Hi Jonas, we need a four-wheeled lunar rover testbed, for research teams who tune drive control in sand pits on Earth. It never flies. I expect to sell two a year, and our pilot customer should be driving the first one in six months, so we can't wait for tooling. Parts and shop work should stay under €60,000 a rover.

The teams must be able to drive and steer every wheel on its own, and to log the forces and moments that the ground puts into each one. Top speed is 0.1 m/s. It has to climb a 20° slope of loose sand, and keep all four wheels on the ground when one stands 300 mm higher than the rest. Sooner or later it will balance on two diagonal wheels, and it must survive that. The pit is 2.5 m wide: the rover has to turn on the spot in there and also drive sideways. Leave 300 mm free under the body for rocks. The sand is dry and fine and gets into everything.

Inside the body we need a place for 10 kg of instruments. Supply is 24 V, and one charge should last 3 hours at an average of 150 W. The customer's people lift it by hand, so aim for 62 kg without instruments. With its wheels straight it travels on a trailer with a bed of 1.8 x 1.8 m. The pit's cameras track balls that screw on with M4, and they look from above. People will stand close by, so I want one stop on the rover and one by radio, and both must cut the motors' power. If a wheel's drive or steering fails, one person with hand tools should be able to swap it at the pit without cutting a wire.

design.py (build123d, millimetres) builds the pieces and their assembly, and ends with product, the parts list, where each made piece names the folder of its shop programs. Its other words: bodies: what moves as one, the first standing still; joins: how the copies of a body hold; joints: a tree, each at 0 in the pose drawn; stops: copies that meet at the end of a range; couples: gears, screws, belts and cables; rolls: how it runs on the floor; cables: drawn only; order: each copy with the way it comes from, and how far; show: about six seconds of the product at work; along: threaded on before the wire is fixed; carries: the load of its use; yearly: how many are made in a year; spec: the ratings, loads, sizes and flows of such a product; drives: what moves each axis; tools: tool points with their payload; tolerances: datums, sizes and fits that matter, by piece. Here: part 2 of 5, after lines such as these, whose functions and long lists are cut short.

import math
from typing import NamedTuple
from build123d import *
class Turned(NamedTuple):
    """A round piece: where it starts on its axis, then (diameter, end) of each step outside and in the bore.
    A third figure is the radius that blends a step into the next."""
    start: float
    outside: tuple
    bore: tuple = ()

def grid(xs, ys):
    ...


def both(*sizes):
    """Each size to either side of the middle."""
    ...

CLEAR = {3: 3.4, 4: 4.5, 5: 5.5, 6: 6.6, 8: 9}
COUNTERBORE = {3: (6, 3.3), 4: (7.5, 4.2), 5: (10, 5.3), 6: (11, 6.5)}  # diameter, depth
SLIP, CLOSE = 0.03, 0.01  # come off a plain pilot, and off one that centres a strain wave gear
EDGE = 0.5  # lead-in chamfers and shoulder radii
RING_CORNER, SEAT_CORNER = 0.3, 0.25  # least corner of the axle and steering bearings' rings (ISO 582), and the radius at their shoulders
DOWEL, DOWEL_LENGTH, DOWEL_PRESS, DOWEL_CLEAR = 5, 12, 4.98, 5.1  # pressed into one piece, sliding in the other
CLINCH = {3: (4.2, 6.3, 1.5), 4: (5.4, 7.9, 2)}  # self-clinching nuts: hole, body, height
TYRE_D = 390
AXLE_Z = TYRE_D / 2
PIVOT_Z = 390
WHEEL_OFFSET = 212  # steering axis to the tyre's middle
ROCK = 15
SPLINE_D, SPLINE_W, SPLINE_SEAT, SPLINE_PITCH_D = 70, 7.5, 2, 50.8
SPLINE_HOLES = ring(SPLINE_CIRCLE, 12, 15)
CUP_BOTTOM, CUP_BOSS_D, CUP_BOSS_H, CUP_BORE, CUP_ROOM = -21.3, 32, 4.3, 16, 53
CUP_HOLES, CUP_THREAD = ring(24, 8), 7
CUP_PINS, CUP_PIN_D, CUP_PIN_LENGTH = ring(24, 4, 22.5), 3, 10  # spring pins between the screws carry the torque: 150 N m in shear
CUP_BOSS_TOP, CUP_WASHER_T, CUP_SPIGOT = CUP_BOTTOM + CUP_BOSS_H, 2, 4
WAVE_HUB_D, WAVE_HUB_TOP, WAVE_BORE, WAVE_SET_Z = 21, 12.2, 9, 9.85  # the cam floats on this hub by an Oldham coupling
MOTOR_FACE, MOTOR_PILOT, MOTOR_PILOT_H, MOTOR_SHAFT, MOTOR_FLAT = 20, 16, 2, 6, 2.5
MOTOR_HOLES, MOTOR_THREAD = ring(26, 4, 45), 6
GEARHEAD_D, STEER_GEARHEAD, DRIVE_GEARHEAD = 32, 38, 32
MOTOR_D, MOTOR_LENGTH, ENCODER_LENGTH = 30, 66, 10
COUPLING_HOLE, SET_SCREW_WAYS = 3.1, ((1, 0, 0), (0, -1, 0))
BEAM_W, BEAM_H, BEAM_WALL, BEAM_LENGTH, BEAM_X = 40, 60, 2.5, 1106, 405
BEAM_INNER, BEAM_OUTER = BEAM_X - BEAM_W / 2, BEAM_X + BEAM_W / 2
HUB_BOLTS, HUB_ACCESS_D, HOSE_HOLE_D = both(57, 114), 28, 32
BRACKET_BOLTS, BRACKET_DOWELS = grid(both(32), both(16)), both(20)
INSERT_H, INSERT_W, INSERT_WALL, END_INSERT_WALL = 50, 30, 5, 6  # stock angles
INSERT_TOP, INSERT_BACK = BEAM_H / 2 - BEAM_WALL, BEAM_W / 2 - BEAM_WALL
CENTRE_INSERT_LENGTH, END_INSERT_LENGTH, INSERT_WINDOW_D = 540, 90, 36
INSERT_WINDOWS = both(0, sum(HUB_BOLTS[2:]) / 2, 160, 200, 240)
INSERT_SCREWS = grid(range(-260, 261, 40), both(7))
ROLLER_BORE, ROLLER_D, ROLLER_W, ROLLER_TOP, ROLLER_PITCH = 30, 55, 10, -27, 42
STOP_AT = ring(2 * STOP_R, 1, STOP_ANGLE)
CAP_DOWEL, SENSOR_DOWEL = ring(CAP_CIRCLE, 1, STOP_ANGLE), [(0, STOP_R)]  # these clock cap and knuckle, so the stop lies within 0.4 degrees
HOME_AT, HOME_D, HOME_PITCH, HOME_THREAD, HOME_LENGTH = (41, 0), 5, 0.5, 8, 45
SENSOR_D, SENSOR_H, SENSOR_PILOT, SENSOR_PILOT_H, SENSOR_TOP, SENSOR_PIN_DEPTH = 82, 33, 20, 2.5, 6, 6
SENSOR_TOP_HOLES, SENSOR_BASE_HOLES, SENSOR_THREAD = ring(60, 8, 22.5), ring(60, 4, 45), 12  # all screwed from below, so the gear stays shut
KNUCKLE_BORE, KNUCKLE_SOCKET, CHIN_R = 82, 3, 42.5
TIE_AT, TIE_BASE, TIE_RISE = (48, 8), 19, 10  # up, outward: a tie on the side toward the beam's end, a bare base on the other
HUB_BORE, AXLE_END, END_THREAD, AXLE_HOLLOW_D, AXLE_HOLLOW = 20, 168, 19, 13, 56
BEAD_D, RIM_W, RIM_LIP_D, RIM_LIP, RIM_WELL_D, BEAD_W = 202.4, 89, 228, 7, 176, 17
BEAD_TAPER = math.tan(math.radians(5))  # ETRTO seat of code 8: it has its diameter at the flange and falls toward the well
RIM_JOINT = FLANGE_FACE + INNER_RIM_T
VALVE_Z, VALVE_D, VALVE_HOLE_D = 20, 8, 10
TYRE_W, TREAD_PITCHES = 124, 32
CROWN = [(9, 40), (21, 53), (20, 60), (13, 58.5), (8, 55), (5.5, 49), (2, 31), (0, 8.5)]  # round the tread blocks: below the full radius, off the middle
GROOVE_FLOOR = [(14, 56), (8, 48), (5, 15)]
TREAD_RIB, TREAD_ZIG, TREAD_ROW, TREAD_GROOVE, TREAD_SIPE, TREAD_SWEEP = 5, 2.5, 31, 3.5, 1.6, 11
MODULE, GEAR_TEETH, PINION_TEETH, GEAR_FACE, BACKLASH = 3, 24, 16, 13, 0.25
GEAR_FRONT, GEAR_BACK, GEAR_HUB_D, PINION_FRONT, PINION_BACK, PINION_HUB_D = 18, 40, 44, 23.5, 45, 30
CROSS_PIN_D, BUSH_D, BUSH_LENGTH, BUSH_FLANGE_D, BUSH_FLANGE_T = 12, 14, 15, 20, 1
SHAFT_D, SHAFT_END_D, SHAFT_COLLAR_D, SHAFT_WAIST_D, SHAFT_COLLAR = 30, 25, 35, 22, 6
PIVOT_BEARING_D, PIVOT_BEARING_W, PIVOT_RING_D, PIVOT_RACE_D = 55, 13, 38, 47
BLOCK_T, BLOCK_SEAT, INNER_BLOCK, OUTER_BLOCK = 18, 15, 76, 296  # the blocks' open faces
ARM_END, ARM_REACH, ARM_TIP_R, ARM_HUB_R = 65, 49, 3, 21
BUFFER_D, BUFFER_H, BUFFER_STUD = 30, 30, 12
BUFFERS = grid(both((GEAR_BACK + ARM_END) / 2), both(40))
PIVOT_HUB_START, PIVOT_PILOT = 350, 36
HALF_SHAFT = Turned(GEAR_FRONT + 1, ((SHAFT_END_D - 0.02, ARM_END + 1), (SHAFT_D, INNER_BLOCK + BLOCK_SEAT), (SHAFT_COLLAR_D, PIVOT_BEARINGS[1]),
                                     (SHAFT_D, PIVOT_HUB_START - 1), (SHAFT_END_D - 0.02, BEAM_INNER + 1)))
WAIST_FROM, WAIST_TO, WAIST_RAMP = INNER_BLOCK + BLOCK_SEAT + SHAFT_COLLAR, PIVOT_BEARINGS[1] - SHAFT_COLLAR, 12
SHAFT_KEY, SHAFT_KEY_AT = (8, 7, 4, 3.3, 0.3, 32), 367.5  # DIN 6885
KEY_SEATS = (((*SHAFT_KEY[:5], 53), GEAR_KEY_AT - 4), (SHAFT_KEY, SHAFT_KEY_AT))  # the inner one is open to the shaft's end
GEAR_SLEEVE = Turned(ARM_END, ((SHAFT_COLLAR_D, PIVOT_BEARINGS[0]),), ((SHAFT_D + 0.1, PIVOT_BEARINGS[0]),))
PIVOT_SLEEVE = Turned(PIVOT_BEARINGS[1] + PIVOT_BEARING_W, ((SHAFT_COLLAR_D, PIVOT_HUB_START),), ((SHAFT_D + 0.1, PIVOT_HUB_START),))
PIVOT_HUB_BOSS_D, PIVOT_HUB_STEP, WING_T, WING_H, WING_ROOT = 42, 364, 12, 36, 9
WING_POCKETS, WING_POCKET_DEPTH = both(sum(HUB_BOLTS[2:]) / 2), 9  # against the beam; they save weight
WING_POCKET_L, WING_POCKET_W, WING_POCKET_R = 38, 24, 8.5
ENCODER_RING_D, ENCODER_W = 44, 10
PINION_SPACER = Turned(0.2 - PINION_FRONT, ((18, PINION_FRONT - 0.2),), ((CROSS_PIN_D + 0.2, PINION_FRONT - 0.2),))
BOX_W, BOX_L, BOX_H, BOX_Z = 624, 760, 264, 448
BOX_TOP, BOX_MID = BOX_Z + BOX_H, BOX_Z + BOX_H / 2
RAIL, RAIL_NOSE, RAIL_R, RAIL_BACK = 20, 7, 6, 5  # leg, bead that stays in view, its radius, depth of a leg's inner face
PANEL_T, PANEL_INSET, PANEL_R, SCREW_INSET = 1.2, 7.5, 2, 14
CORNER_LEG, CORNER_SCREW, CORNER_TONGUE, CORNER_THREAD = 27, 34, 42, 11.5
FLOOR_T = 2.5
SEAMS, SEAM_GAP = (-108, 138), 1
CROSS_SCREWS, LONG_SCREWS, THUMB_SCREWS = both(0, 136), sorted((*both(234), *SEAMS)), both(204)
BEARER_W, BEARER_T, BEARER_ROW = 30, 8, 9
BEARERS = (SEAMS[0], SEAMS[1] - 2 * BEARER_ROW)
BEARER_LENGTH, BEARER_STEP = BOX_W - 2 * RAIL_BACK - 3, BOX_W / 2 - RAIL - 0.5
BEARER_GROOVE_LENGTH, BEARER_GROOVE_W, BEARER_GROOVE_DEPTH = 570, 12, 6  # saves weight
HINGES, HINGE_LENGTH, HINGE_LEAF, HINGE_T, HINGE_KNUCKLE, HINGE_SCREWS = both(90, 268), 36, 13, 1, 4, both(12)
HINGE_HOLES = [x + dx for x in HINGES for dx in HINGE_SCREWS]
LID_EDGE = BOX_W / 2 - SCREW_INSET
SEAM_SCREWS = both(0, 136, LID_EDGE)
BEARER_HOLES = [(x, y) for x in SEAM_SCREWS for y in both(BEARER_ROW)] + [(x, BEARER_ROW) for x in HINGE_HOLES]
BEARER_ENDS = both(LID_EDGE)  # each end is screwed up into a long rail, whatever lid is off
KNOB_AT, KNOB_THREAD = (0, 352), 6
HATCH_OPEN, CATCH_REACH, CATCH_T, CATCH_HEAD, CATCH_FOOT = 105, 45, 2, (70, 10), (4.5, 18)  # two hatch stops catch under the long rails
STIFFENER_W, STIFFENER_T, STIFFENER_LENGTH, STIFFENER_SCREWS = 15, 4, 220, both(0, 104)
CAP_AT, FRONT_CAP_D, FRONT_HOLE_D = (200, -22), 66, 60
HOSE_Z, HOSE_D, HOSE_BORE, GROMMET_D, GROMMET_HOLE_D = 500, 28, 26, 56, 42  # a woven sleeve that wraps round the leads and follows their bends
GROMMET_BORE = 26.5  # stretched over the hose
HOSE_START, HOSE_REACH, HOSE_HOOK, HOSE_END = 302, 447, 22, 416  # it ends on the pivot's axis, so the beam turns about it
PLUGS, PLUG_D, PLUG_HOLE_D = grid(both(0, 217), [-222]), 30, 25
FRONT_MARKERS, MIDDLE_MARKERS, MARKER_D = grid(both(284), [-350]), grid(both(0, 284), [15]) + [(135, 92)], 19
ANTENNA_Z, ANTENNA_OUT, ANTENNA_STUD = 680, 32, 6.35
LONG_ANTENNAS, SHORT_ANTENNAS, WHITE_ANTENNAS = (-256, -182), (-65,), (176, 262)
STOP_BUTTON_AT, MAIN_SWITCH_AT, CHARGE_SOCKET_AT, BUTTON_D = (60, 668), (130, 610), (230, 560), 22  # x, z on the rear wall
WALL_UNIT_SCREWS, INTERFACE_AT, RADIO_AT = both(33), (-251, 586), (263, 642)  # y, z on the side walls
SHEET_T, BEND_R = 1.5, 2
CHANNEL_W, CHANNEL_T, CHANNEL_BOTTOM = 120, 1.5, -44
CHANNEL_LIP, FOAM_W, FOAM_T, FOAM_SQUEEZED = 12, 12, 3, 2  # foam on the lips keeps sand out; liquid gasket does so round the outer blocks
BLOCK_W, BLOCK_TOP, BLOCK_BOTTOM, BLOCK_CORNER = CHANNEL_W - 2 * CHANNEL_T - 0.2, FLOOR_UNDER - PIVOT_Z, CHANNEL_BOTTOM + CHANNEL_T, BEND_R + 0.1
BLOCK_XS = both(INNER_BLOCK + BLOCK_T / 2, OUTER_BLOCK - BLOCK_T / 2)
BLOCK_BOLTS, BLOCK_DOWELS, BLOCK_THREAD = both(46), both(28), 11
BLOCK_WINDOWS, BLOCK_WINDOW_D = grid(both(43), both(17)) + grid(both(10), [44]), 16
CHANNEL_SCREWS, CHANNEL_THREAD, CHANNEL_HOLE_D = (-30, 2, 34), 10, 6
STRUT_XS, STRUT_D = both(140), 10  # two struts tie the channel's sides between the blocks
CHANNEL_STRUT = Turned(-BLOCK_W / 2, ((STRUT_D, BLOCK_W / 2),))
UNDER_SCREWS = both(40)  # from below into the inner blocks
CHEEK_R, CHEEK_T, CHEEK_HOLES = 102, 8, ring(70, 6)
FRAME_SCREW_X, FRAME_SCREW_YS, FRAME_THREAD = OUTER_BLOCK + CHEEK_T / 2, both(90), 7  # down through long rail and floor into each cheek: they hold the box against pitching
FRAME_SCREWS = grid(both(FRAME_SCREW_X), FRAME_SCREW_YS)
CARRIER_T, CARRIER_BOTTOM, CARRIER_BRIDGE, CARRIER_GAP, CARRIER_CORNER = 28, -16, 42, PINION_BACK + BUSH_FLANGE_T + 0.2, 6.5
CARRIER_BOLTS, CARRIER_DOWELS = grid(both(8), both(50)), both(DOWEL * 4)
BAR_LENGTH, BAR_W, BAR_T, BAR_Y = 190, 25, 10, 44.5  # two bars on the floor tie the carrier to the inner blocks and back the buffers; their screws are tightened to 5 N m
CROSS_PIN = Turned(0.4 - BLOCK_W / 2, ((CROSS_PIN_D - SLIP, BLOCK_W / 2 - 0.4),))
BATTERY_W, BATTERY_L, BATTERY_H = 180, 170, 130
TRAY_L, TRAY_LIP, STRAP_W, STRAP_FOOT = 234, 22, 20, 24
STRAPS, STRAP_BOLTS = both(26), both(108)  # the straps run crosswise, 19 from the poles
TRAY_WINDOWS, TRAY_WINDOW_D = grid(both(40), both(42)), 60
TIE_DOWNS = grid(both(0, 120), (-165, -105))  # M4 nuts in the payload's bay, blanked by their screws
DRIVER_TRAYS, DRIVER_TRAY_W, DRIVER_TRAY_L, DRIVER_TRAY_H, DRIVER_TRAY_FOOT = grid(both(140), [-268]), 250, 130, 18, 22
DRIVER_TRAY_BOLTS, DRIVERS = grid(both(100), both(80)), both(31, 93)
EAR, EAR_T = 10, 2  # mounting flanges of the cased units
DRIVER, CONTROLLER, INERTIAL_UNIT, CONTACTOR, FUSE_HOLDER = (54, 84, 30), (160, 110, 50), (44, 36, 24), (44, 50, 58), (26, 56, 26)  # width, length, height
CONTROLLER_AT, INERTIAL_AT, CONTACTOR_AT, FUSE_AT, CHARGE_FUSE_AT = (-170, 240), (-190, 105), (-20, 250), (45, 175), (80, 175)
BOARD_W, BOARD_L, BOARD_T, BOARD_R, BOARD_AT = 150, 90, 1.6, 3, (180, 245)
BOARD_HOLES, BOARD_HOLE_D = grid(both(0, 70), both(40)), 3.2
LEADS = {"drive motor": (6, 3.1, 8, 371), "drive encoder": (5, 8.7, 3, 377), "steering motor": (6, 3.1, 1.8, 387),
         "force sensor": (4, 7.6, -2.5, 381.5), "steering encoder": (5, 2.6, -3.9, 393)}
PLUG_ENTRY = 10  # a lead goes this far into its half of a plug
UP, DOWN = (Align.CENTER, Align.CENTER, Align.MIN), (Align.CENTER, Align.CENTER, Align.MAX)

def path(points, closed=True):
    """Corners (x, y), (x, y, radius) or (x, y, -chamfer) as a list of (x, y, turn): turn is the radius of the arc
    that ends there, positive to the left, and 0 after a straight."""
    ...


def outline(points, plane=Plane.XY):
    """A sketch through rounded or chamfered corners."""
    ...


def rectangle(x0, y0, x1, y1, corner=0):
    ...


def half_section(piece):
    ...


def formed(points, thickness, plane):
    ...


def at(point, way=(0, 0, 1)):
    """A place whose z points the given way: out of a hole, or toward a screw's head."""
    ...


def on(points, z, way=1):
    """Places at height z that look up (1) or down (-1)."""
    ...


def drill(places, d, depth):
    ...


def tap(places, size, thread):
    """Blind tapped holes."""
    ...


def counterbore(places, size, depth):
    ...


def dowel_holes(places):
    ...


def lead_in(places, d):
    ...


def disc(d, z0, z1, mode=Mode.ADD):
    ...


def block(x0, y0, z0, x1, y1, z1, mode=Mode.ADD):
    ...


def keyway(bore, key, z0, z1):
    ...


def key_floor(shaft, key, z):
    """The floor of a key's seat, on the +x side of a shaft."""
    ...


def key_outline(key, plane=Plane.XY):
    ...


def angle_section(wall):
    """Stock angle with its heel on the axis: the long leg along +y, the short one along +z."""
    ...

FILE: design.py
def make_centre_insert():
    with BuildPart() as part:
        extrude(angle_section(INSERT_WALL), CENTRE_INSERT_LENGTH / 2, both=True)
        drill(on(grid(INSERT_WINDOWS, [INSERT_TOP]), 0, -1), INSERT_WINDOW_D, INSERT_WALL)
        drill(on(grid(HUB_BOLTS, [INSERT_TOP]), 0, -1), CLEAR[8], INSERT_WALL)
        drill([at((x, 0, INSERT_BACK + z), (0, -1, 0)) for x, z in INSERT_SCREWS], 3, INSERT_WALL)
    return part.part


END_INSERT_HOLES = [(x, INSERT_TOP + y) for x, y in BRACKET_BOLTS] + grid(BRACKET_DOWELS, [INSERT_TOP])


def make_end_insert():
    with BuildPart() as part:
        extrude(angle_section(END_INSERT_WALL), END_INSERT_LENGTH / 2, both=True)
        drill(on(END_INSERT_HOLES, 0, -1), CLEAR[6], END_INSERT_WALL)
        drill([at((0, 0, INSERT_BACK), (0, -1, 0))], 6, END_INSERT_WALL)
    return part.part


# ---------------------------------------------------------------- pivot and differential

WAIST = [(SHAFT_COLLAR_D / 2, WAIST_FROM), (SHAFT_WAIST_D / 2, WAIST_FROM + WAIST_RAMP), (SHAFT_WAIST_D / 2, WAIST_TO - WAIST_RAMP), (SHAFT_COLLAR_D / 2, WAIST_TO)]


def make_half_shaft():
    with BuildPart() as part:
        revolve(half_section(HALF_SHAFT), Axis.Z)
        revolve(outline(WAIST, Plane.XZ), Axis.Z, mode=Mode.SUBTRACT)
        for key, z in KEY_SEATS:
            extrude(key_outline(key, key_floor(SHAFT_END_D, key, z)), SHAFT_END_D, mode=Mode.SUBTRACT)
        tap(on([(0, 0)], HALF_SHAFT.start, -1) + on([(0, 0)], HALF_SHAFT.outside[-1][1]), 8, END_THREAD)
    return part.part


def make_gear_sleeve():
    with BuildPart() as part:
        revolve(half_section(GEAR_SLEEVE), Axis.Z)
    return part.part


def make_pivot_sleeve():
    with BuildPart() as part:
        revolve(half_section(PIVOT_SLEEVE), Axis.Z)
    return part.part


PIVOT_HUB_END = BEAM_INNER + BEAM_WALL
WING_END = HUB_BOLTS[-1] + WING_H / 2
WING_BLEND = math.asin((WING_H / 2 + WING_ROOT) / (BEAM_H / 2 + WING_ROOT))  # where the root's radius meets the boss
WING_START = (BEAM_H / 2 - WING_H / 2 * math.sin(WING_BLEND)) / math.cos(WING_BLEND)
WING = [(0, -BEAM_H / 2 / math.sin(WING_BLEND), BEAM_H / 2), (WING_START, -WING_H / 2, WING_ROOT), (WING_END, -WING_H / 2, WING_H / 2),
        (WING_END, WING_H / 2, WING_H / 2), (WING_START, WING_H / 2, WING_ROOT)]
PIVOT_HUB_PLAN = WING + [(-x, -y, r) for x, y, r in WING]
WING_POCKET_PLANS = [rectangle(x - WING_POCKET_L / 2, -WING_POCKET_W / 2, x + WING_POCKET_L / 2, WING_POCKET_W / 2, WING_POCKET_R) for x in WING_POCKETS]


def make_pivot_hub():
    with BuildPart() as part:
        extrude(outline(PIVOT_HUB_PLAN, Plane.XY.offset(BEAM_INNER)), -WING_T)
        disc(BEAM_H, PIVOT_HUB_STEP, BEAM_INNER - WING_T)
        disc(PIVOT_HUB_BOSS_D, PIVOT_HUB_START, PIVOT_HUB_STEP)
        disc(PIVOT_PILOT - 0.05, BEAM_INNER, PIVOT_HUB_END)
        chamfer(part.faces().sort_by(Axis.Z)[-1].edges(), EDGE)
        disc(SHAFT_END_D, PIVOT_HUB_START, PIVOT_HUB_END, Mode.SUBTRACT)
        lead_in(on([(0, 0)], PIVOT_HUB_START, -1), SHAFT_END_D)
        keyway(SHAFT_END_D, SHAFT_KEY, PIVOT_HUB_START, PIVOT_HUB_END)
        drill(on(grid(HUB_BOLTS, [0]), BEAM_INNER), 8, WING_T)
        for plan in WING_POCKET_PLANS:
            extrude(outline(plan, Plane.XY.offset(BEAM_INNER)), -WING_POCKET_DEPTH, mode=Mode.SUBTRACT)
    return part.part


# at each end of the rocker's travel one of the arm's two lands lies flat on its buffer
ARM_LAND = BLOCK_TOP - BUFFER_H
ARM_TIP = Vector(ARM_REACH, ARM_LAND - ARM_TIP_R).rotate(Axis.Z, -ROCK)


def belt(circles):
    """The corners of an outline drawn tight round these circles (x, y, radius), which follow each other to the left."""
    def tangent(a, b):
        angle = math.atan2(b[1] - a[1], b[0] - a[0]) - math.acos((a[2] - b[2]) / math.dist(a[:2], b[:2]))
        return Vector(math.cos(angle), math.sin(angle))

    normals = [tangent(a, b) for a, b in zip(circles, circles[1:] + circles[:1])]
    corners = [Vector(x, y) + (before + after) * (r / (1 + before.dot(after))) for (x, y, r), before, after in zip(circles, normals[-1:] + normals, normals)]
    return [(corner.X, corner.Y, r) for corner, (_, _, r) in zip(corners, circles)]


ARM_PLAN = belt([(0, 0, ARM_HUB_R), (ARM_TIP.X, ARM_TIP.Y, ARM_TIP_R), (0, 0, ARM_LAND), (-ARM_TIP.X, ARM_TIP.Y, ARM_TIP_R)])


def make_stop_arm():
    with BuildPart() as part:
        extrude(outline(ARM_PLAN, Plane.XY.offset(GEAR_BACK)), ARM_END - GEAR_BACK)
        Hole(SHAFT_END_D / 2)
        lead_in(on([(0, 0)], ARM_END), SHAFT_END_D)
        keyway(SHAFT_END_D, SHAFT_KEY, GEAR_BACK, ARM_END)
    return part.part


BLOCK_PLAN = [(-BLOCK_W / 2, BLOCK_BOTTOM, BLOCK_CORNER), (BLOCK_W / 2, BLOCK_BOTTOM, BLOCK_CORNER), (BLOCK_W / 2, BLOCK_TOP), (-BLOCK_W / 2, BLOCK_TOP)]


def make_bearing_block():
    middle = -BLOCK_T / 2
    with BuildPart() as part:
        extrude(outline(BLOCK_PLAN), -BLOCK_T)
        disc(PIVOT_BEARING_D, -BLOCK_SEAT, 0, Mode.SUBTRACT)
        lead_in(on([(0, 0)], 0), PIVOT_BEARING_D)
        Hole(PIVOT_RACE_D / 2)
        drill(on(BLOCK_WINDOWS, 0), BLOCK_WINDOW_D, BLOCK_T)
        tap(on(CHEEK_HOLES, 0), 5, BLOCK_THREAD)
        tap([at((x, BLOCK_TOP, middle), (0, 1, 0)) for x in BLOCK_BOLTS], 5, BLOCK_THREAD)
        dowel_holes([at((x, BLOCK_TOP, middle), (0, 1, 0)) for x in BLOCK_DOWELS])
        tap([at((s * BLOCK_W / 2, y, middle), (s, 0, 0)) for s in (-1, 1) for y in CHANNEL_SCREWS], 5, CHANNEL_THREAD)
        tap([at((x, BLOCK_BOTTOM, middle), (0, -1, 0)) for x in UNDER_SCREWS], 5, CHANNEL_THREAD)
    return part.part


CHEEK_SPIGOT = BLOCK_SEAT - PIVOT_BEARING_W
CHEEK_PLAN = [(-CHEEK_R, BLOCK_TOP - CHEEK_R, CHEEK_R), (CHEEK_R, BLOCK_TOP - CHEEK_R, CHEEK_R), (CHEEK_R, BLOCK_TOP), (-CHEEK_R, BLOCK_TOP)]


def make_cheek():
    with BuildPart() as part:
        extrude(outline(CHEEK_PLAN), CHEEK_T)
        disc(PIVOT_BEARING_D - SLIP, -CHEEK_SPIGOT, 0)
        chamfer(part.faces().sort_by(Axis.Z)[0].edges(), EDGE)
        Hole(PIVOT_RACE_D / 2)
        lead_in(on([(0, 0)], CHEEK_T), PIVOT_RACE_D)
        counterbore(on(CHEEK_HOLES, CHEEK_T), 5, CHEEK_T)
        tap([at((x, BLOCK_TOP, CHEEK_T / 2), (0, 1, 0)) for x in FRAME_SCREW_YS], 3, FRAME_THREAD)
    return part.part


CARRIER_PLAN = [(-BLOCK_W / 2, CARRIER_BOTTOM, 3), (-CARRIER_GAP, CARRIER_BOTTOM, 3), (-CARRIER_GAP, CARRIER_BRIDGE, CARRIER_CORNER), (CARRIER_GAP, CARRIER_BRIDGE, CARRIER_CORNER),
                (CARRIER_GAP, CARRIER_BOTTOM, 3), (BLOCK_W / 2, CARRIER_BOTTOM, 3), (BLOCK_W / 2, BLOCK_TOP), (-BLOCK_W / 2, BLOCK_TOP)]


def make_pinion_carrier():
    with BuildPart() as part:
        extrude(outline(CARRIER_PLAN), CARRIER_T / 2, both=True)
        drill([at((BLOCK_W / 2, 0, 0), (1, 0, 0))], CROSS_PIN_D, BLOCK_W)
        tap([at((x, BLOCK_TOP, z), (0, 1, 0)) for z, x in CARRIER_BOLTS], 5, BLOCK_THREAD)
        dowel_holes([at((x, BLOCK_TOP, 0), (0, 1, 0)) for x in CARRIER_DOWELS])
    return part.part


INNER_BOLTS, OUTER_BOLTS = grid(BLOCK_XS[1:3], BLOCK_BOLTS) + CARRIER_BOLTS, grid(BLOCK_XS[::3], BLOCK_BOLTS)
BAR_HOLES, BAR_THREADS = ([(x, y - BAR_Y) for x, y in points if y > 0] for points in (INNER_BOLTS, BUFFERS))


def make_buffer_bar():
    with BuildPart() as part:
        Box(BAR_LENGTH, BAR_W, BAR_T, align=DOWN)
        counterbore(on(BAR_HOLES, 0), 5, BAR_T)
        drill(on(BAR_THREADS, 0), 8, BAR_T)
    return part.part


def make_cross_pin():
    with BuildPart() as part:
        revolve(half_section(CROSS_PIN), Axis.Z)
    return part.part


def make_pinion_spacer():
    with BuildPart() as part:
        revolve(half_section(PINION_SPACER), Axis.Z)
    return part.part


CHANNEL_H = BLOCK_TOP - FOAM_SQUEEZED - CHANNEL_T - CHANNEL_BOTTOM
CHANNEL_SIDE = [(CHANNEL_W / 2, 0, BEND_R + CHANNEL_T), (CHANNEL_W / 2, CHANNEL_H, BEND_R), (CHANNEL_W / 2 + CHANNEL_LIP, CHANNEL_H)]
CHANNEL_LINE = [(-y, *rest) for y, *rest in CHANNEL_SIDE[::-1]] + CHANNEL_SIDE
CHANNEL_HALF = OUTER_BLOCK - 0.2
CHANNEL_ROWS = [y - CHANNEL_BOTTOM for y in CHANNEL_SCREWS]
CHANNEL_HOLES = grid(BLOCK_XS[::3], CHANNEL_ROWS[:1]) + grid(BLOCK_XS, CHANNEL_ROWS[1:])
STRUT_HOLES, UNDER_HOLES = grid(STRUT_XS, CHANNEL_ROWS[:1]), grid(BLOCK_XS[1:3], UNDER_SCREWS)


def make_channel():
    with BuildPart() as part:
        extrude(formed(CHANNEL_LINE, CHANNEL_T, Plane.YZ), CHANNEL_HALF, both=True)
        drill([at((x, CHANNEL_W / 2, z), (0, 1, 0)) for x, z in CHANNEL_HOLES + STRUT_HOLES], CHANNEL_HOLE_D, CHANNEL_W)
        drill(on(UNDER_HOLES, CHANNEL_T), CHANNEL_HOLE_D, CHANNEL_T)
    return part.part


def make_channel_strut():
    with BuildPart() as part:
        revolve(half_section(CHANNEL_STRUT), Axis.Z)
        tap(on([(0, 0)], -BLOCK_W / 2, -1) + on([(0, 0)], BLOCK_W / 2), 5, CHANNEL_THREAD)
    return part.part


# ---------------------------------------------------------------- box

RAIL_SECTION = [(0, 0, RAIL_R), (RAIL_NOSE, 0), (RAIL_NOSE, PANEL_T), (RAIL, PANEL_T), (RAIL, RAIL_BACK), (RAIL_BACK, RAIL_BACK, EDGE),
                (RAIL_BACK, RAIL), (PANEL_T, RAIL), (PANEL_T, RAIL_NOSE), (0, RAIL_NOSE)]
FRAME_SCREW_INSET = BOX_W / 2 - FRAME_SCREW_X
# the box's size along each rail, its tapped holes, its plain holes, and those over a cheek
CROSS_RAIL = (BOX_W, sorted({*CROSS_SCREWS, *THUMB_SCREWS}), both(BOX_W / 2 - CORNER_SCREW))
LONG_RAIL = (BOX_L, sorted({0, *LONG_SCREWS, *BEARERS}), both(BOX_L / 2 - CORNER_SCREW) + [SEAMS[0] - BEARER_ROW, SEAMS[0] + BEARER_ROW, SEAMS[1] - BEARER_ROW], FRAME_SCREW_YS)
UPRIGHT = (BOX_H, [0], both(BOX_H / 2 - CORNER_SCREW))


def rail(span, tapped, plain, over_cheek=()):
    with BuildPart() as part:
        extrude(outline(RAIL_SECTION, Plane.YZ), span / 2 - CORNER_LEG, both=True)
        for points, d in ((grid(tapped, [SCREW_INSET]), 3), (grid(plain, [SCREW_INSET]) + grid(over_cheek, [FRAME_SCREW_INSET]), CLEAR[3])):
            drill([at((x, inset, 0), (0, 0, -1)) for x, inset in points] + [at((x, 0, inset), (0, -1, 0)) for x, inset in points], d, RAIL_BACK)
    return part.part


def make_cross_rail():
    return rail(*CROSS_RAIL)


def make_long_rail():
    return rail(*LONG_RAIL)


def make_upright():
    return rail(*UPRIGHT)


def make_lid_bearer():
    with BuildPart() as part:
        Box(BEARER_LENGTH, BEARER_W, BEARER_T, align=DOWN)
        with Locations(*[(x, 0, 0) for x in both(BEARER_STEP + RAIL / 2)]):  # laps under the long rails
            Box(RAIL, BEARER_W, RAIL_BACK - PANEL_T, align=DOWN, mode=Mode.SUBTRACT)
        with BuildSketch(Plane.XY.offset(-BEARER_T)):
            SlotOverall(BEARER_GROOVE_LENGTH, BEARER_GROOVE_W)
        extrude(amount=BEARER_GROOVE_DEPTH, mode=Mode.SUBTRACT)
        drill(on(BEARER_HOLES, 0), 3, BEARER_T)
        drill(on(grid(BEARER_ENDS, [0]), 0), CLEAR[3], BEARER_T)
    return part.part


def make_stiffener():
    with BuildPart() as part:
        Box(STIFFENER_LENGTH, STIFFENER_W, STIFFENER_T, align=DOWN)
        drill(on(grid(STIFFENER_SCREWS, [0]), 0), 3, STIFFENER_T)
    return part.part


def corner_screws(width, height, ends=(-1, 1)):
    """Three screws at each corner of a face of the box."""
    insets = ((SCREW_INSET, SCREW_INSET), (SCREW_INSET, CORNER_SCREW), (CORNER_SCREW, SCREW_INSET))
    return [(s * (width / 2 - a), t * (height / 2 - b)) for s in (-1, 1) for t in ends for a, b in insets]


def face(width, y0, y1):
    return rectangle(PANEL_INSET - width / 2, y0, width / 2 - PANEL_INSET, y1, PANEL_R)


WALL_EDGE, LID_END = BOX_H / 2 - PANEL_INSET, BOX_L / 2 - PANEL_INSET
WALL_ROWS, END_ROW = both(BOX_H / 2 - SCREW_INSET), BOX_L / 2 - SCREW_INSET
END_CORNER_SCREWS, SIDE_CORNER_SCREWS, FLOOR_CORNER_SCREWS = corner_screws(BOX_W, BOX_H), corner_screws(BOX_L, BOX_H), corner_screws(BOX_W, BOX_L)
END_WALL_SCREWS = grid(CROSS_SCREWS, WALL_ROWS) + grid(both(LID_EDGE), [0])
SIDE_WALL_SCREWS = grid([0, *LONG_SCREWS], WALL_ROWS) + grid(both(END_ROW), [0])
SIDE_FITTING_SCREWS = grid(SEAMS, STIFFENER_SCREWS) + [(y + dy, z - BOX_MID) for y, z in (INTERFACE_AT, RADIO_AT) for dy in WALL_UNIT_SCREWS]
LID_RAIL_SCREWS = grid(CROSS_SCREWS, [-END_ROW]) + grid(both(LID_EDGE), LONG_SCREWS[:1])
FRONT_LID_SCREWS = corner_screws(BOX_W, BOX_L, [-1]) + grid(SEAM_SCREWS, [SEAMS[0] - BEARER_ROW])
MIDDLE_LID_SCREWS = grid(SEAM_SCREWS, [SEAMS[0] + BEARER_ROW]) + grid(both(0, LID_EDGE), [SEAMS[1] - BEARER_ROW])
FLOOR_SCREWS = grid(CROSS_SCREWS, both(END_ROW)) + grid(both(LID_EDGE), LONG_SCREWS)
ANTENNAS = LONG_ANTENNAS + SHORT_ANTENNAS + WHITE_ANTENNAS

REAR_FITTINGS = (STOP_BUTTON_AT, MAIN_SWITCH_AT, CHARGE_SOCKET_AT)

# each panel: its outline, and its holes by diameter
FRONT_WALL = (face(BOX_W, -WALL_EDGE, WALL_EDGE), {CLEAR[3]: END_CORNER_SCREWS + END_WALL_SCREWS, FRONT_HOLE_D: [CAP_AT]})
REAR_WALL = (face(BOX_W, -WALL_EDGE, WALL_EDGE), {CLEAR[3]: END_CORNER_SCREWS + END_WALL_SCREWS, CLEAR[6]: grid(ANTENNAS, [ANTENNA_Z - BOX_MID]),
                                                  BUTTON_D + 0.3: [(x, z - BOX_MID) for x, z in REAR_FITTINGS]})
SIDE_WALL = (face(BOX_L, -WALL_EDGE, WALL_EDGE), {CLEAR[3]: SIDE_CORNER_SCREWS + SIDE_WALL_SCREWS + SIDE_FITTING_SCREWS, GROMMET_HOLE_D: [(0, HOSE_Z - BOX_MID)]})
FRONT_LID = (face(BOX_W, -LID_END, SEAMS[0] - SEAM_GAP / 2), {CLEAR[3]: FRONT_LID_SCREWS + LID_RAIL_SCREWS, CLEAR[4]: FRONT_MARKERS, PLUG_HOLE_D: PLUGS})
MIDDLE_LID = (face(BOX_W, SEAMS[0] + SEAM_GAP / 2, SEAMS[1] - SEAM_GAP / 2),
              {CLEAR[3]: MIDDLE_LID_SCREWS + grid(HINGE_HOLES, [SEAMS[1] - BEARER_ROW]), CLEAR[4]: MIDDLE_MARKERS})
HATCH = (face(BOX_W, SEAMS[1] + SEAM_GAP / 2, LID_END), {CLEAR[3]: grid(HINGE_HOLES, [SEAMS[1] + BEARER_ROW]) + [KNOB_AT], CLEAR[4]: grid(THUMB_SCREWS, [END_ROW])})


def panel(edge, holes, thickness=PANEL_T):
    with BuildPart() as part:
        extrude(outline(edge), thickness)
        for d, points in holes.items():
            drill(on(points, thickness), d, thickness)
    return part.part


def make_front_wall():
    return panel(*FRONT_WALL)


def make_rear_wall():
    return panel(*REAR_WALL)


def make_side_wall():
    return panel(*SIDE_WALL)


def make_front_lid():
    return panel(*FRONT_LID)


def make_middle_lid():
    return panel(*MIDDLE_LID)


def make_hatch():
    return panel(*HATCH)


# A hatch stop, from the hinge's axis: its foot lies under the hatch, and the root of its head meets the rail when the hatch is open
CATCH_TOP = -HINGE_KNUCKLE / 2 - PANEL_T
CATCH_KNEE, CATCH_AT = Vector(CATCH_FOOT[0], CATCH_TOP - CATCH_T), Vector(CATCH_REACH, -HINGE_KNUCKLE / 2 - RAIL_BACK).rotate(Axis.Z, -HATCH_OPEN)
CATCH_WAY = (CATCH_AT - CATCH_KNEE).normalized()
CATCH_TIP = CATCH_AT + CATCH_WAY * CATCH_HEAD[1]
CATCH_LINE = [(CATCH_TIP.X, CATCH_TIP.Y), (CATCH_KNEE.X, CATCH_KNEE.Y, BEND_R), (CATCH_FOOT[1], CATCH_KNEE.Y)]


def make_hatch_stop():
    with BuildPart() as part:
        extrude(formed(CATCH_LINE, CATCH_T, Plane.YZ), HINGE_LENGTH / 2, both=True)
        extrude(formed([CATCH_LINE[0], (CATCH_AT.X, CATCH_AT.Y)], CATCH_T, Plane.YZ), CATCH_HEAD[0] / 2, both=True)
        drill(on(grid(HINGE_SCREWS, [BEARER_ROW]), CATCH_TOP), CLEAR[3], CATCH_T)
    return part.part


def ears(unit, x=0, y=0):
    """The two screw holes of a cased unit."""
    return [(x, y + s * (unit[1] + EAR) / 2) for s in (-1, 1)]


HOUSING_DOWELS = grid(BLOCK_XS, BLOCK_DOWELS) + grid([0], CARRIER_DOWELS)
BATTERY_BOLTS = grid(STRAP_BOLTS, STRAPS)
TRAY_BOLTS = [(x + dx, y + dy) for x, y in DRIVER_TRAYS for dx, dy in DRIVER_TRAY_BOLTS]
UNIT_BOLTS = ears(CONTROLLER, *CONTROLLER_AT) + ears(INERTIAL_UNIT, *INERTIAL_AT) + ears(CONTACTOR, *CONTACTOR_AT) + ears(FUSE_HOLDER, *FUSE_AT) + ears(FUSE_HOLDER, *CHARGE_FUSE_AT)
BOARD_BOLTS = [(BOARD_AT[0] + x, BOARD_AT[1] + y) for x, y in BOARD_HOLES]
ENCODER_LEAD_AT, ENCODER_LEAD_HOLE, ENCODER_LEAD_BORE = (68, 0), 12, 8
FLOOR = (face(BOX_W, -LID_END, LID_END), {CLEAR[3]: FLOOR_CORNER_SCREWS + FLOOR_SCREWS + FRAME_SCREWS, CLEAR[5]: INNER_BOLTS + OUTER_BOLTS, CLEAR[8]: BUFFERS,
                                           ENCODER_LEAD_HOLE: [ENCODER_LEAD_AT]})
FLOOR_NUTS = BATTERY_BOLTS + TRAY_BOLTS + UNIT_BOLTS + TIE_DOWNS
FLOOR_DRILLED = {CLINCH[3][0]: BOARD_BOLTS, CLINCH[4][0]: FLOOR_NUTS, DOWEL_CLEAR: HOUSING_DOWELS}


def make_floor():
    return panel(FLOOR[0], {**FLOOR[1], **FLOOR_DRILLED}, FLOOR_T)


def hat(width, height, foot):
    """The underside of a sheet that bridges this width and height on two feet."""
    outer = BEND_R + SHEET_T
    return [(-width / 2 - foot, 0), (-width / 2, 0, outer), (-width / 2, height, BEND_R), (width / 2, height, BEND_R), (width / 2, 0, outer), (width / 2 + foot, 0)]


STRAP_LINE = hat(BATTERY_W + 1, BATTERY_H + FOAM_SQUEEZED, STRAP_FOOT)
DRIVER_TRAY_LINE = hat(DRIVER_TRAY_L, DRIVER_TRAY_H - SHEET_T, DRIVER_TRAY_FOOT)
DRIVER_HOLES = [hole for x in DRIVERS for hole in ears(DRIVER, x)]
TRAY_SIDE = BATTERY_L / 2 + SHEET_T + 0.5
BATTERY_TRAY_LINE = [(-TRAY_SIDE, TRAY_LIP), (-TRAY_SIDE, 0, BEND_R + SHEET_T), (TRAY_SIDE, 0, BEND_R + SHEET_T), (TRAY_SIDE, TRAY_LIP)]


def make_battery_tray():
    with BuildPart() as part:
        extrude(formed(BATTERY_TRAY_LINE, SHEET_T, Plane.YZ), TRAY_L / 2, both=True)
        drill(on(BATTERY_BOLTS, SHEET_T), CLEAR[4], SHEET_T)
        drill(on(TRAY_WINDOWS, SHEET_T), TRAY_WINDOW_D, SHEET_T)
    return part.part


def make_battery_strap():
    with BuildPart() as part:
        extrude(formed(STRAP_LINE, SHEET_T, Plane.YZ), STRAP_W / 2, both=True)
        drill(on(grid([0], STRAP_BOLTS), SHEET_T), CLEAR[5], SHEET_T)
    return part.part


def make_driver_tray():
    with BuildPart() as part:
        extrude(formed(DRIVER_TRAY_LINE, SHEET_T, Plane.YZ), DRIVER_TRAY_W / 2, both=True)
        drill(on(DRIVER_TRAY_BOLTS, SHEET_T), CLEAR[5], SHEET_T)
        drill(on(DRIVER_HOLES, DRIVER_TRAY_H), CLINCH[4][0], SHEET_T)
    return part.part


def make_power_board():
    return panel(rectangle(-BOARD_W / 2, -BOARD_L / 2, BOARD_W / 2, BOARD_L / 2, BOARD_R), {BOARD_HOLE_D: BOARD_HOLES}, BOARD_T)


# ---------------------------------------------------------------- bought: drives and bearings

def make_circular_spline():
    with BuildPart() as part:
        revolve(half_section(Turned(0, ((SPLINE_D, SPLINE_W),), ((SPLINE_PITCH_D + 0.1, SPLINE_W),))), Axis.Z)  # the fine teeth are drawn as a smooth face
        drill(on(SPLINE_HOLES, SPLINE_W), 3.5, SPLINE_W)
    return part.part


def make_flexspline():
    r, wall, low, boss = SPLINE_PITCH_D / 2 - 0.2, 0.6, CUP_BOTTOM, CUP_BOSS_D / 2
    with BuildPart() as part:
        revolve(outline([(CUP_BORE / 2, low, -EDGE), (boss, low), (boss, low + 0.3), (r - 0.3, low + 0.3, 2.5), (r - 0.3, -wall), (r, 0), (r, SPLINE_W),
                         (r - 0.3 - wall, SPLINE_W), (r - 0.3 - wall, low + 0.3 + wall, 2), (boss, low + 0.3 + wall), (boss, CUP_BOSS_TOP), (CUP_BORE / 2, CUP_BOSS_TOP)], Plane.XZ), Axis.Z)
        drill(on(CUP_HOLES, CUP_BOSS_TOP), 3.5, CUP_BOSS_H)
        drill(on(CUP_PINS, CUP_BOSS_TOP), CUP_PIN_D, CUP_BOSS_H)
    return part.part


def make_wave_generator():
    """Cam, Oldham coupling and hub are drawn as one"""
    race, balls = SPLINE_PITCH_D - 2.4, 0.82 * SPLINE_PITCH_D
    with BuildPart() as part:
        disc(race, 0, SPLINE_W - 0.3)
        with BuildSketch(Plane.XY.offset(SPLINE_W)):  # gap between the races of the cam's thin bearing
            Circle(balls / 2 + 1.4)
            Circle(balls / 2 - 1.4, mode=Mode.SUBTRACT)
        extrude(amount=-SPLINE_W / 3, mode=Mode.SUBTRACT)
        disc(WAVE_HUB_D, 0, WAVE_HUB_TOP)
        Hole(WAVE_BORE / 2)
        lead_in(on([(0, 0)], WAVE_HUB_TOP), WAVE_BORE)
        drill([at(Vector(way) * WAVE_HUB_D / 2 + (0, 0, WAVE_SET_Z), way) for way in SET_SCREW_WAYS], 3, WAVE_HUB_D / 2)
    return part.part


def make_gearhead(length):
    with BuildPart() as part:
        disc(GEARHEAD_D, 0, length)
        chamfer(part.edges().filter_by(GeomType.CIRCLE), EDGE)
        disc(MOTOR_PILOT - CLOSE, -MOTOR_PILOT_H, 0)
        disc(MOTOR_SHAFT + 0.05, -MOTOR_PILOT_H, 12, Mode.SUBTRACT)
        drill(on(MOTOR_HOLES, 0, -1), 3, MOTOR_THREAD)
    return part.part


def make_motor():
    with BuildPart() as part:
        disc(MOTOR_D, 0, MOTOR_LENGTH)
        chamfer(part.edges().filter_by(GeomType.CIRCLE), EDGE)
    return part.part


def make_motor_encoder():
    with BuildPart() as part:
        disc(MOTOR_D - 1, 0, ENCODER_LENGTH - 3)
        fillet(part.edges().group_by(Axis.Z)[-1], 2)
        disc(16, 0, ENCODER_LENGTH)  # the leads leave here
    return part.part


def make_motor_shaft():
    with BuildPart() as part:
        disc(MOTOR_SHAFT - 0.01, 0, MOTOR_FACE + 11.9)
        block(MOTOR_FLAT, -MOTOR_SHAFT, 0, MOTOR_SHAFT, MOTOR_SHAFT, 14, Mode.SUBTRACT)
    return part.part


def make_roller_outer_ring():
    p, h, c = ROLLER_PITCH / 2 + 0.25, 2.7, ROLLER_W / 2
    with BuildPart() as part:
        revolve(outline([(p, 0), (ROLLER_D / 2, 0, -RING_CORNER), (ROLLER_D / 2, ROLLER_W, -RING_CORNER), (p, ROLLER_W), (p, c + h), (p + h - 0.15, c), (p, c - h)], Plane.XZ), Axis.Z)
    return part.part


def make_roller_inner_ring():
    p, h, c = ROLLER_PITCH / 2 - 0.25, 2.7, ROLLER_W / 2
    with BuildPart() as part:  # the row of rollers is drawn as one ridge
        revolve(outline([(ROLLER_BORE / 2, 0, -RING_CORNER), (p, 0), (p, c - h - 0.3), (p + h + 0.3, c), (p, c + h + 0.3), (p, ROLLER_W), (ROLLER_BORE / 2, ROLLER_W, -RING_CORNER)], Plane.XZ), Axis.Z)
    return part.part


def make_bearing_inner_ring(bore, ring_d, width, corner=EDGE):
    with BuildPart() as part:
        revolve(outline([(bore / 2, 0, -corner), (ring_d / 2, 0), (ring_d / 2, width), (bore / 2, width, -corner)], Plane.XZ), Axis.Z)
    return part.part


def make_bearing_outer_ring(ring_d, race_d, d, width, corner=EDGE):
    """With its balls and seals, which lie back from the faces."""
    lip, race, back = ring_d / 2 + 0.03, race_d / 2, 0.5
    with BuildPart() as part:
        revolve(outline([(lip, back), (race, back), (race, 0), (d / 2, 0, -corner), (d / 2, width, -corner), (race, width), (race, width - back), (lip, width - back)], Plane.XZ), Axis.Z)
    return part.part


def make_lip_seal(shaft, d, width):
    """The main lip, and a dust lip at its back."""
    r, lip = d / 2, shaft / 2
    with BuildPart() as part:
        revolve(outline([(r, 0, -EDGE), (r, width, -EDGE), (lip + 0.1, width), (lip + 0.8, 0.75 * width), (lip, 0.5 * width), (lip + 0.8, 0.3 * width), (lip + 1.6, 0.3 * width),
                         (lip + 1.6, width - 1.2), (r - 1.4, width - 1.2), (r - 1.4, 0)], Plane.XZ), Axis.Z)
    return part.part


def make_force_sensor():
    with BuildPart() as part:
        disc(SENSOR_D, 0, SENSOR_H)
        chamfer(part.edges().filter_by(GeomType.CIRCLE), EDGE)
        revolve(outline(rectangle(SENSOR_D / 2 - 0.5, SENSOR_H / 2 - 0.3, SENSOR_D, SENSOR_H / 2 + 0.3), Plane.XZ), Axis.Z, mode=Mode.SUBTRACT)  # seam of its shell
        disc(SENSOR_PILOT - SLIP, -SENSOR_PILOT_H, 0)
        chamfer(part.faces().sort_by(Axis.Z)[0].edges(), EDGE)
        drill(on([(0, 0)], SENSOR_H), SENSOR_PILOT, KNUCKLE_SOCKET)
        lead_in(on([(0, 0)], SENSOR_H), SENSOR_PILOT)
        drill(on(SENSOR_BASE_HOLES, 0, -1), 6, SENSOR_THREAD)
        drill(on(STOP_AT, SENSOR_H) + on(SENSOR_DOWEL, 0, -1), DOWEL_CLEAR, SENSOR_PIN_DEPTH)
        drill(on(SENSOR_TOP_HOLES, 0, -1), CLEAR[4], SENSOR_H)
        drill(on(SENSOR_TOP_HOLES, 0, -1), COUNTERBORE[4][0], SENSOR_H - SENSOR_TOP)
        with Locations(at((1 - SENSOR_D / 2, 0, SENSOR_H / 4), (-1, 0, 0))):  # socket
            Cylinder(4.5, 8, align=UP)
    return part.part


def make_home_switch():
    with BuildPart() as part:
        disc(HOME_D, 0, HOME_LENGTH)
    return part.part


def bevel_tooth(teeth, mate):
    """One tooth on the +x side, from its involute on the back cone; the apex is the origin."""
    cone, reach = math.atan2(teeth, mate), MODULE / 2 * math.hypot(teeth, mate)
    pitch = MODULE * teeth / 2 / math.cos(cone)
    base, pressure = pitch * math.cos(math.radians(20)), math.radians(20)

    def flank(r):
        roll = math.acos(min(base / r, 1))
        half = (math.pi * MODULE - BACKLASH) / 4 / pitch + math.tan(pressure) - pressure - math.tan(roll) + roll
        return r * math.cos(half) - pitch, r * math.sin(half)

    foot, low, mid, tip = (flank(pitch + h * MODULE) for h in (-1.6, -0.6, 0.2, 1))
    sections = []
    for size in (1, 1 - GEAR_FACE / reach):
        way = Vector(math.sin(cone), 0, math.cos(cone))
        with BuildSketch(Plane(way * reach * size, x_dir=(way.Z, 0, -way.X), z_dir=way)) as section:
            with BuildLine():
                for s in (-size, size):
                    Line((foot[0] * size, foot[1] * s), (low[0] * size, low[1] * s))
                    ThreePointArc(*[(h * size, w * s) for h, w in (low, mid, tip)])
                for h, w in (foot, tip):
                    Line((h * size, -w * size), (h * size, w * size))
            make_face()
        sections.append(section.sketch)
    with BuildPart() as tooth:
        loft(sections, ruled=True)
    return tooth.part


def bevel_blank(teeth, mate, front, back, hub, bore):
    root = math.atan2(teeth, mate) - math.atan(2.5 / math.hypot(teeth, mate))
    heel = 1.02 * MODULE / 2 * math.hypot(teeth, mate)
    r, z = heel * math.sin(root), heel * math.cos(root)
    return outline([(bore / 2, front, -EDGE), (front * math.tan(root), front), (r, z), (r, z + 3), (hub / 2, z + 3), (hub / 2, back, -EDGE), (bore / 2, back, -EDGE)], Plane.XZ)


def make_side_gear():
    tooth = bevel_tooth(GEAR_TEETH, PINION_TEETH)
    with BuildPart() as part:
        revolve(bevel_blank(GEAR_TEETH, PINION_TEETH, GEAR_FRONT, GEAR_BACK, GEAR_HUB_D, SHAFT_END_D), Axis.Z)
        with PolarLocations(0, GEAR_TEETH):
            add(tooth)
        keyway(SHAFT_END_D, SHAFT_KEY, GEAR_FRONT, GEAR_BACK)
    return part.part


def make_pinion():
    tooth = bevel_tooth(PINION_TEETH, GEAR_TEETH)
    with BuildPart() as part:
        revolve(bevel_blank(PINION_TEETH, GEAR_TEETH, PINION_FRONT, PINION_BACK, PINION_HUB_D, BUSH_D), Axis.Z)
        with PolarLocations(0, PINION_TEETH, 180 / PINION_TEETH):
            add(tooth)
    return part.part


def make_pinion_bush():
    with BuildPart() as part:
        disc(BUSH_D + 0.04, BUSH_FLANGE_T - BUSH_LENGTH, 0)
        disc(BUSH_FLANGE_D, 0, BUSH_FLANGE_T)
        Hole(CROSS_PIN_D / 2 + 0.01)
    return part.part


def make_buffer():
    with BuildPart() as part:
        disc(BUFFER_D, -BUFFER_H, 0)
        fillet(part.edges().group_by(Axis.Z)[0], 2)
        disc(8, 0, BUFFER_STUD)
    return part.part


def make_encoder_ring():
    with BuildPart() as part:
        revolve(half_section(Turned(0, ((ENCODER_RING_D, ENCODER_W),), ((SHAFT_COLLAR_D + 0.06, ENCODER_W),))), Axis.Z)
    return part.part


def make_encoder_reader():
    with BuildPart() as part:
        extrude(outline(rectangle(-24, ENCODER_RING_D / 2 + 0.3, 24, 40, 2)), ENCODER_W)
        counterbore(on(CHEEK_HOLES[1:3], ENCODER_W), 5, ENCODER_W)
    return part.part


# ---------------------------------------------------------------- bought: tyre

def mirrored(points):
    """Half of a tyre's section (r, z, radius), and the other half."""
    return [(r, -z, *rest) for r, z, *rest in points] + points[::-1]


TYRE_CAVITY = [(BEAD_D / 2 + 15, RIM_W / 2 - 8, 8), (143, TYRE_W / 2 - 4, 30), (AXLE_Z - 13, TYRE_W / 2 - 12, 16)]


def tread_blocks():
    """One pitch of the tread, laid flat: the zigzag rib, and an inner and two shoulder blocks to either side."""
    half, gap = math.pi * TYRE_D / TREAD_PITCHES / 2 - 0.8, TREAD_GROOVE / 2
    zigzag = [(-half, -TREAD_ZIG), (-half / 4, -TREAD_ZIG), (0, TREAD_ZIG), (3 * half / 4, TREAD_ZIG), (half, -TREAD_ZIG)]
    blocks = [[(u, v - TREAD_RIB) for u, v in zigzag] + [(u, v + TREAD_RIB) for u, v in zigzag[::-1]]]
    inner, sweep, end = TREAD_RIB + TREAD_GROOVE, TREAD_SWEEP, half - gap + 0.5
    for side in (1, -1):
        flank = [(max(min(side * u, end), -end), side * v + inner) for u, v in zigzag[::side]]
        rows = [flank + [(end + 0.7 * sweep, TREAD_ROW - 11), (end + sweep, TREAD_ROW - gap), (sweep - end, TREAD_ROW - gap), (0.7 * sweep - end, TREAD_ROW - 11)]]
        for u0, u1 in ((-end, -TREAD_SIPE / 2), (TREAD_SIPE / 2, end)):
            rows.append([(u0 + sweep, TREAD_ROW + gap), (u1 + sweep, TREAD_ROW + gap), (0.9 * u1 + 1.3 * sweep, TYRE_W / 2), (0.9 * u0 + 1.3 * sweep, TYRE_W / 2)])
        blocks += [[(side * u, side * v) for u, v in row] for row in rows]
    return [outline(points, Plane.YZ.offset(BEAD_D * 0.8)) for points in blocks]


def make_tyre():
    bead, flange, lip, wide = BEAD_D / 2, RIM_W / 2, RIM_LIP_D / 2, TYRE_W / 2
    sole = BEAD_W - 4
    toe = bead - sole * BEAD_TAPER
    carcass = [(toe, flange - sole), (bead, flange, 3.5), (lip + 1, flange), (lip + 2, flange + 7), (lip + 28, wide + 2, 45)]
    with BuildPart() as pitch:
        for sketch in tread_blocks():
            extrude(sketch, AXLE_Z - bead, dir=(1, 0, 0))
        revolve(outline(mirrored([(AXLE_Z - fall, z) for fall, z in CROWN]), Plane.XZ), Axis.Z, mode=Mode.INTERSECT)
    with BuildPart() as part:
        revolve(outline(mirrored(carcass + [(AXLE_Z - fall, z) for fall, z in GROOVE_FLOOR]), Plane.XZ), Axis.Z)
        revolve(outline(mirrored([(toe - 1, flange - sole), *TYRE_CAVITY]), Plane.XZ), Axis.Z, mode=Mode.SUBTRACT)
        with PolarLocations(0, TREAD_PITCHES):
            add(pitch.part.solids(), clean=False)
    return part.part


def make_inner_tube():
    skin = [(BEAD_D / 2 + 1, RIM_W / 2 - BEAD_W + 3, 6), *[(r - 0.3, z - 0.8, corner) for r, z, corner in TYRE_CAVITY]]
    air = [(BEAD_D / 2 + 3, skin[0][1] - 1.5, 4), *[(r - 1, z - 2, corner - 2) for r, z, corner in skin[1:]]]
    level, elbow = RIM_JOINT + VALVE_Z - WHEEL_OFFSET, RIM_WELL_D / 2 - 10
    with BuildPart() as part:
        revolve(outline(mirrored(skin), Plane.XZ), Axis.Z)
        with Locations(at((elbow, 0, level), (1, 0, 0))):
            Cylinder(VALVE_D / 2, BEAD_D / 2 + 2.5 - elbow, align=UP)
        with Locations(at((elbow + 3, 0, level - 3), (-1, 0, 1))):  # bent valve with its cap
            Cylinder(VALVE_D / 2 + 0.7, 36, align=UP)
        revolve(outline(mirrored(air), Plane.XZ), Axis.Z, mode=Mode.SUBTRACT)
    return part.part


# ---------------------------------------------------------------- bought: fittings of the box

CORNER_HOLES = [(point[k:] + point[:k], depth) for k in range(3)
                for point, depth in (((0, SCREW_INSET, SCREW_INSET), PANEL_T), ((0, SCREW_INSET, CORNER_SCREW), RAIL_BACK), ((0, CORNER_SCREW, SCREW_INSET), RAIL_BACK))]


def inward(point):
    return Vector(*[v == 0 for v in point])


def make_box_corner():
    with BuildPart() as part:
        Box(CORNER_LEG, CORNER_LEG, CORNER_LEG, align=Align.MIN)
        fillet([e for e in part.edges() if e.center().length < 0.6 * CORNER_LEG], RAIL_R)
        for plane in (Plane.XY, Plane.YZ, Plane.ZX):
            extrude(outline(rectangle(RAIL_NOSE, RAIL_NOSE, CORNER_LEG, CORNER_LEG), plane), PANEL_T, mode=Mode.SUBTRACT)
            extrude(outline(rectangle(RAIL, RAIL, CORNER_LEG, CORNER_LEG), plane), CORNER_LEG, mode=Mode.SUBTRACT)
            extrude(outline(rectangle(RAIL_BACK, RAIL_BACK, RAIL - 1, RAIL - 1, -1), plane.offset(CORNER_LEG)), CORNER_TONGUE - CORNER_LEG)
        drill([at(point, -inward(point)) for point, _ in CORNER_HOLES], 3, CORNER_THREAD)
    return part.part


def make_hinge_leaf(knuckles):
    """A leaf on the +y side with these thirds of the knuckle."""
    third = HINGE_LENGTH / 3
    with BuildPart() as part:
        extrude(outline(rectangle(-HINGE_LENGTH / 2, HINGE_KNUCKLE / 2 + 0.2, HINGE_LENGTH / 2, HINGE_LEAF, 1)), HINGE_T)
        for k in knuckles:
            with Locations((k * third, 0, HINGE_KNUCKLE / 2)):
                Cylinder(HINGE_KNUCKLE / 2, third - 0.1, rotation=(0, 90, 0))
            block((k - 0.4) * third, 0.5, 0, (k + 0.4) * third, HINGE_KNUCKLE, HINGE_T)
        drill(on(grid(HINGE_SCREWS, [BEARER_ROW]), HINGE_T), CLEAR[3], HINGE_T)
    return part.part


def make_thumb_screw():
    with BuildPart() as part:
        revolve(outline([(0, -6), (1.5, -6, -0.3), (1.5, 0), (4, 0), (4, 3), (2.5, 4), (2.5, 8), (6, 8, -EDGE), (6, 14, -1), (0, 14)], Plane.XZ), Axis.Z)
    return part.part


def make_knob():
    with BuildPart() as part:
        revolve(outline([(0, 0), (3.5, 0), (3.5, 1.5), (2.5, 3), (2.5, 10), (5, 12, 2), (5, 18, 3), (0, 18)], Plane.XZ), Axis.Z)
        drill(on([(0, 0)], 0, -1), 3, KNOB_THREAD)
    return part.part


def make_hole_plug(head, hole, height):
    r, barb = hole / 2 - 0.05, hole / 2 + 0.35
    with BuildPart() as part:
        revolve(outline([(0, 0), (r - 1.2, 0), (r - 1.2, -8), (r - 0.3, -8), (barb, -PANEL_T - 0.6), (r, -PANEL_T - 0.05), (r, 0), (head / 2, 0), (head / 2, 0.8),
                         (head / 2 - 2 * height, height, 2 * height), (0, height)], Plane.XZ), Axis.Z)
    return part.part


def make_grommet():
    bore, seat, out = GROMMET_BORE / 2, GROMMET_HOLE_D / 2, GROMMET_D / 2
    with BuildPart() as part:
        revolve(outline([(bore, -5), (seat + 2.5, -5, -1.5), (seat + 2.5, -PANEL_T), (seat, -PANEL_T), (seat, 0), (out, 0), (out, 4, 2), (HOSE_D / 2 + 4, 5, 3), (HOSE_D / 2 + 1.5, 26), (bore, 26)], Plane.XZ), Axis.Z)
    return part.part


def make_ring_grommet(hole, bore, wall):
    seat, barb, out, lip = hole / 2, hole / 2 + 1.2, hole / 2 + 2, 1.5
    with BuildPart() as part:
        revolve(outline([(bore / 2, -wall - lip, 0.6), (barb, -wall - lip, -1), (barb, -wall), (seat, -wall), (seat, 0), (out, 0), (out, lip, 1), (bore / 2, lip, 0.6)], Plane.XZ), Axis.Z)
    return part.part


def hose_line(off=0):
    """The corners (x, z, radius) of the left hose, or of a line this far to the outside of its bends."""
    return [(HOSE_START, HOSE_Z + off), (HOSE_REACH + off, HOSE_Z + off, HOSE_Z - PIVOT_Z - HOSE_HOOK + off),
            (HOSE_REACH + off, PIVOT_Z - off, HOSE_HOOK + off), (HOSE_END, PIVOT_Z - off)]


def make_hose():
    corners = path(hose_line(), closed=False)
    with BuildPart() as part:
        with BuildLine(Plane.XZ) as line:
            for a, b in zip(corners, corners[1:]):
                RadiusArc(a[:2], b[:2], -b[2]) if b[2] else Line(a[:2], b[:2])
        with BuildSketch(Plane((HOSE_START, 0, HOSE_Z), z_dir=(1, 0, 0))):
            Circle(HOSE_D / 2)
            Circle(HOSE_BORE / 2, mode=Mode.SUBTRACT)
        sweep(path=line.line)
    return part.part


def make_cable_tie():
    with BuildPart() as part:
        disc(HOSE_D + 2, -1.25, 1.25)
        with Locations((0, -HOSE_D / 2 - 1.8, 0)):
            Box(4.6, 3.6, 4.6)
        Hole(HOSE_D / 2)
    return part.part


def make_lead_plug(size, leads):
    """A keyed plug mated with its socket, along z, drawn as one"""
    r, end = size[0] / 2, size[1] / 2
    with BuildPart() as part:
        revolve(outline([(0, -end), (r - 0.3, -end), (r, 8 - end), (r, -0.5), (r - 0.6, -0.5), (r - 0.6, 0), (r + 0.4, 0, -0.3), (r + 0.4, 9, -0.3), (r, 9),
                         (r, end - 8), (r - 0.3, end), (0, end)], Plane.XZ), Axis.Z)
        for lead, off in leads.items():
            drill(on([(off, 0)], end) + on([(off, 0)], -end, -1), LEADS[lead][0], PLUG_ENTRY)
    return part.part


def make_tie_base():
    with BuildPart() as part:
        extrude(outline(rectangle(-TIE_BASE / 2, -TIE_BASE / 2, TIE_BASE / 2, TIE_BASE / 2, 1.5)), 1.5)
        block(-5, -4, 0, 5, 4, TIE_RISE - 4.5)
    return part.part


def make_tie_mount():
    """An adhesive base with a tie closed round three cables that run along y."""
    with BuildPart() as part:
        add(make_tie_base())
        with BuildSketch(Plane((0, 0, TIE_RISE), x_dir=(1, 0, 0), z_dir=(0, 1, 0))):
            SlotOverall(19, 10)
            SlotOverall(16.6, 7.6, mode=Mode.SUBTRACT)
        extrude(amount=1.8, both=True)
    return part.part


MARKER_FOOT, MARKER_THREAD = 5, 5.5


def make_marker_base():
    with BuildPart() as part:
        revolve(outline([(0, MARKER_FOOT + 2), (3, MARKER_FOOT + 2), (3, MARKER_FOOT), (4.5, MARKER_FOOT), (9, 1.5), (9, 0), (0, 0)], Plane.XZ), Axis.Z)
        drill(on([(0, 0)], 0, -1), 4, MARKER_THREAD)
    return part.part


def make_marker_ball():
    with BuildPart() as part:
        with Locations((0, 0, MARKER_FOOT + MARKER_D / 2 - 1)):
            Sphere(MARKER_D / 2)
        disc(MARKER_D, 0, MARKER_FOOT, Mode.SUBTRACT)
        disc(6, 0, MARKER_FOOT + 2, Mode.SUBTRACT)
    return part.part
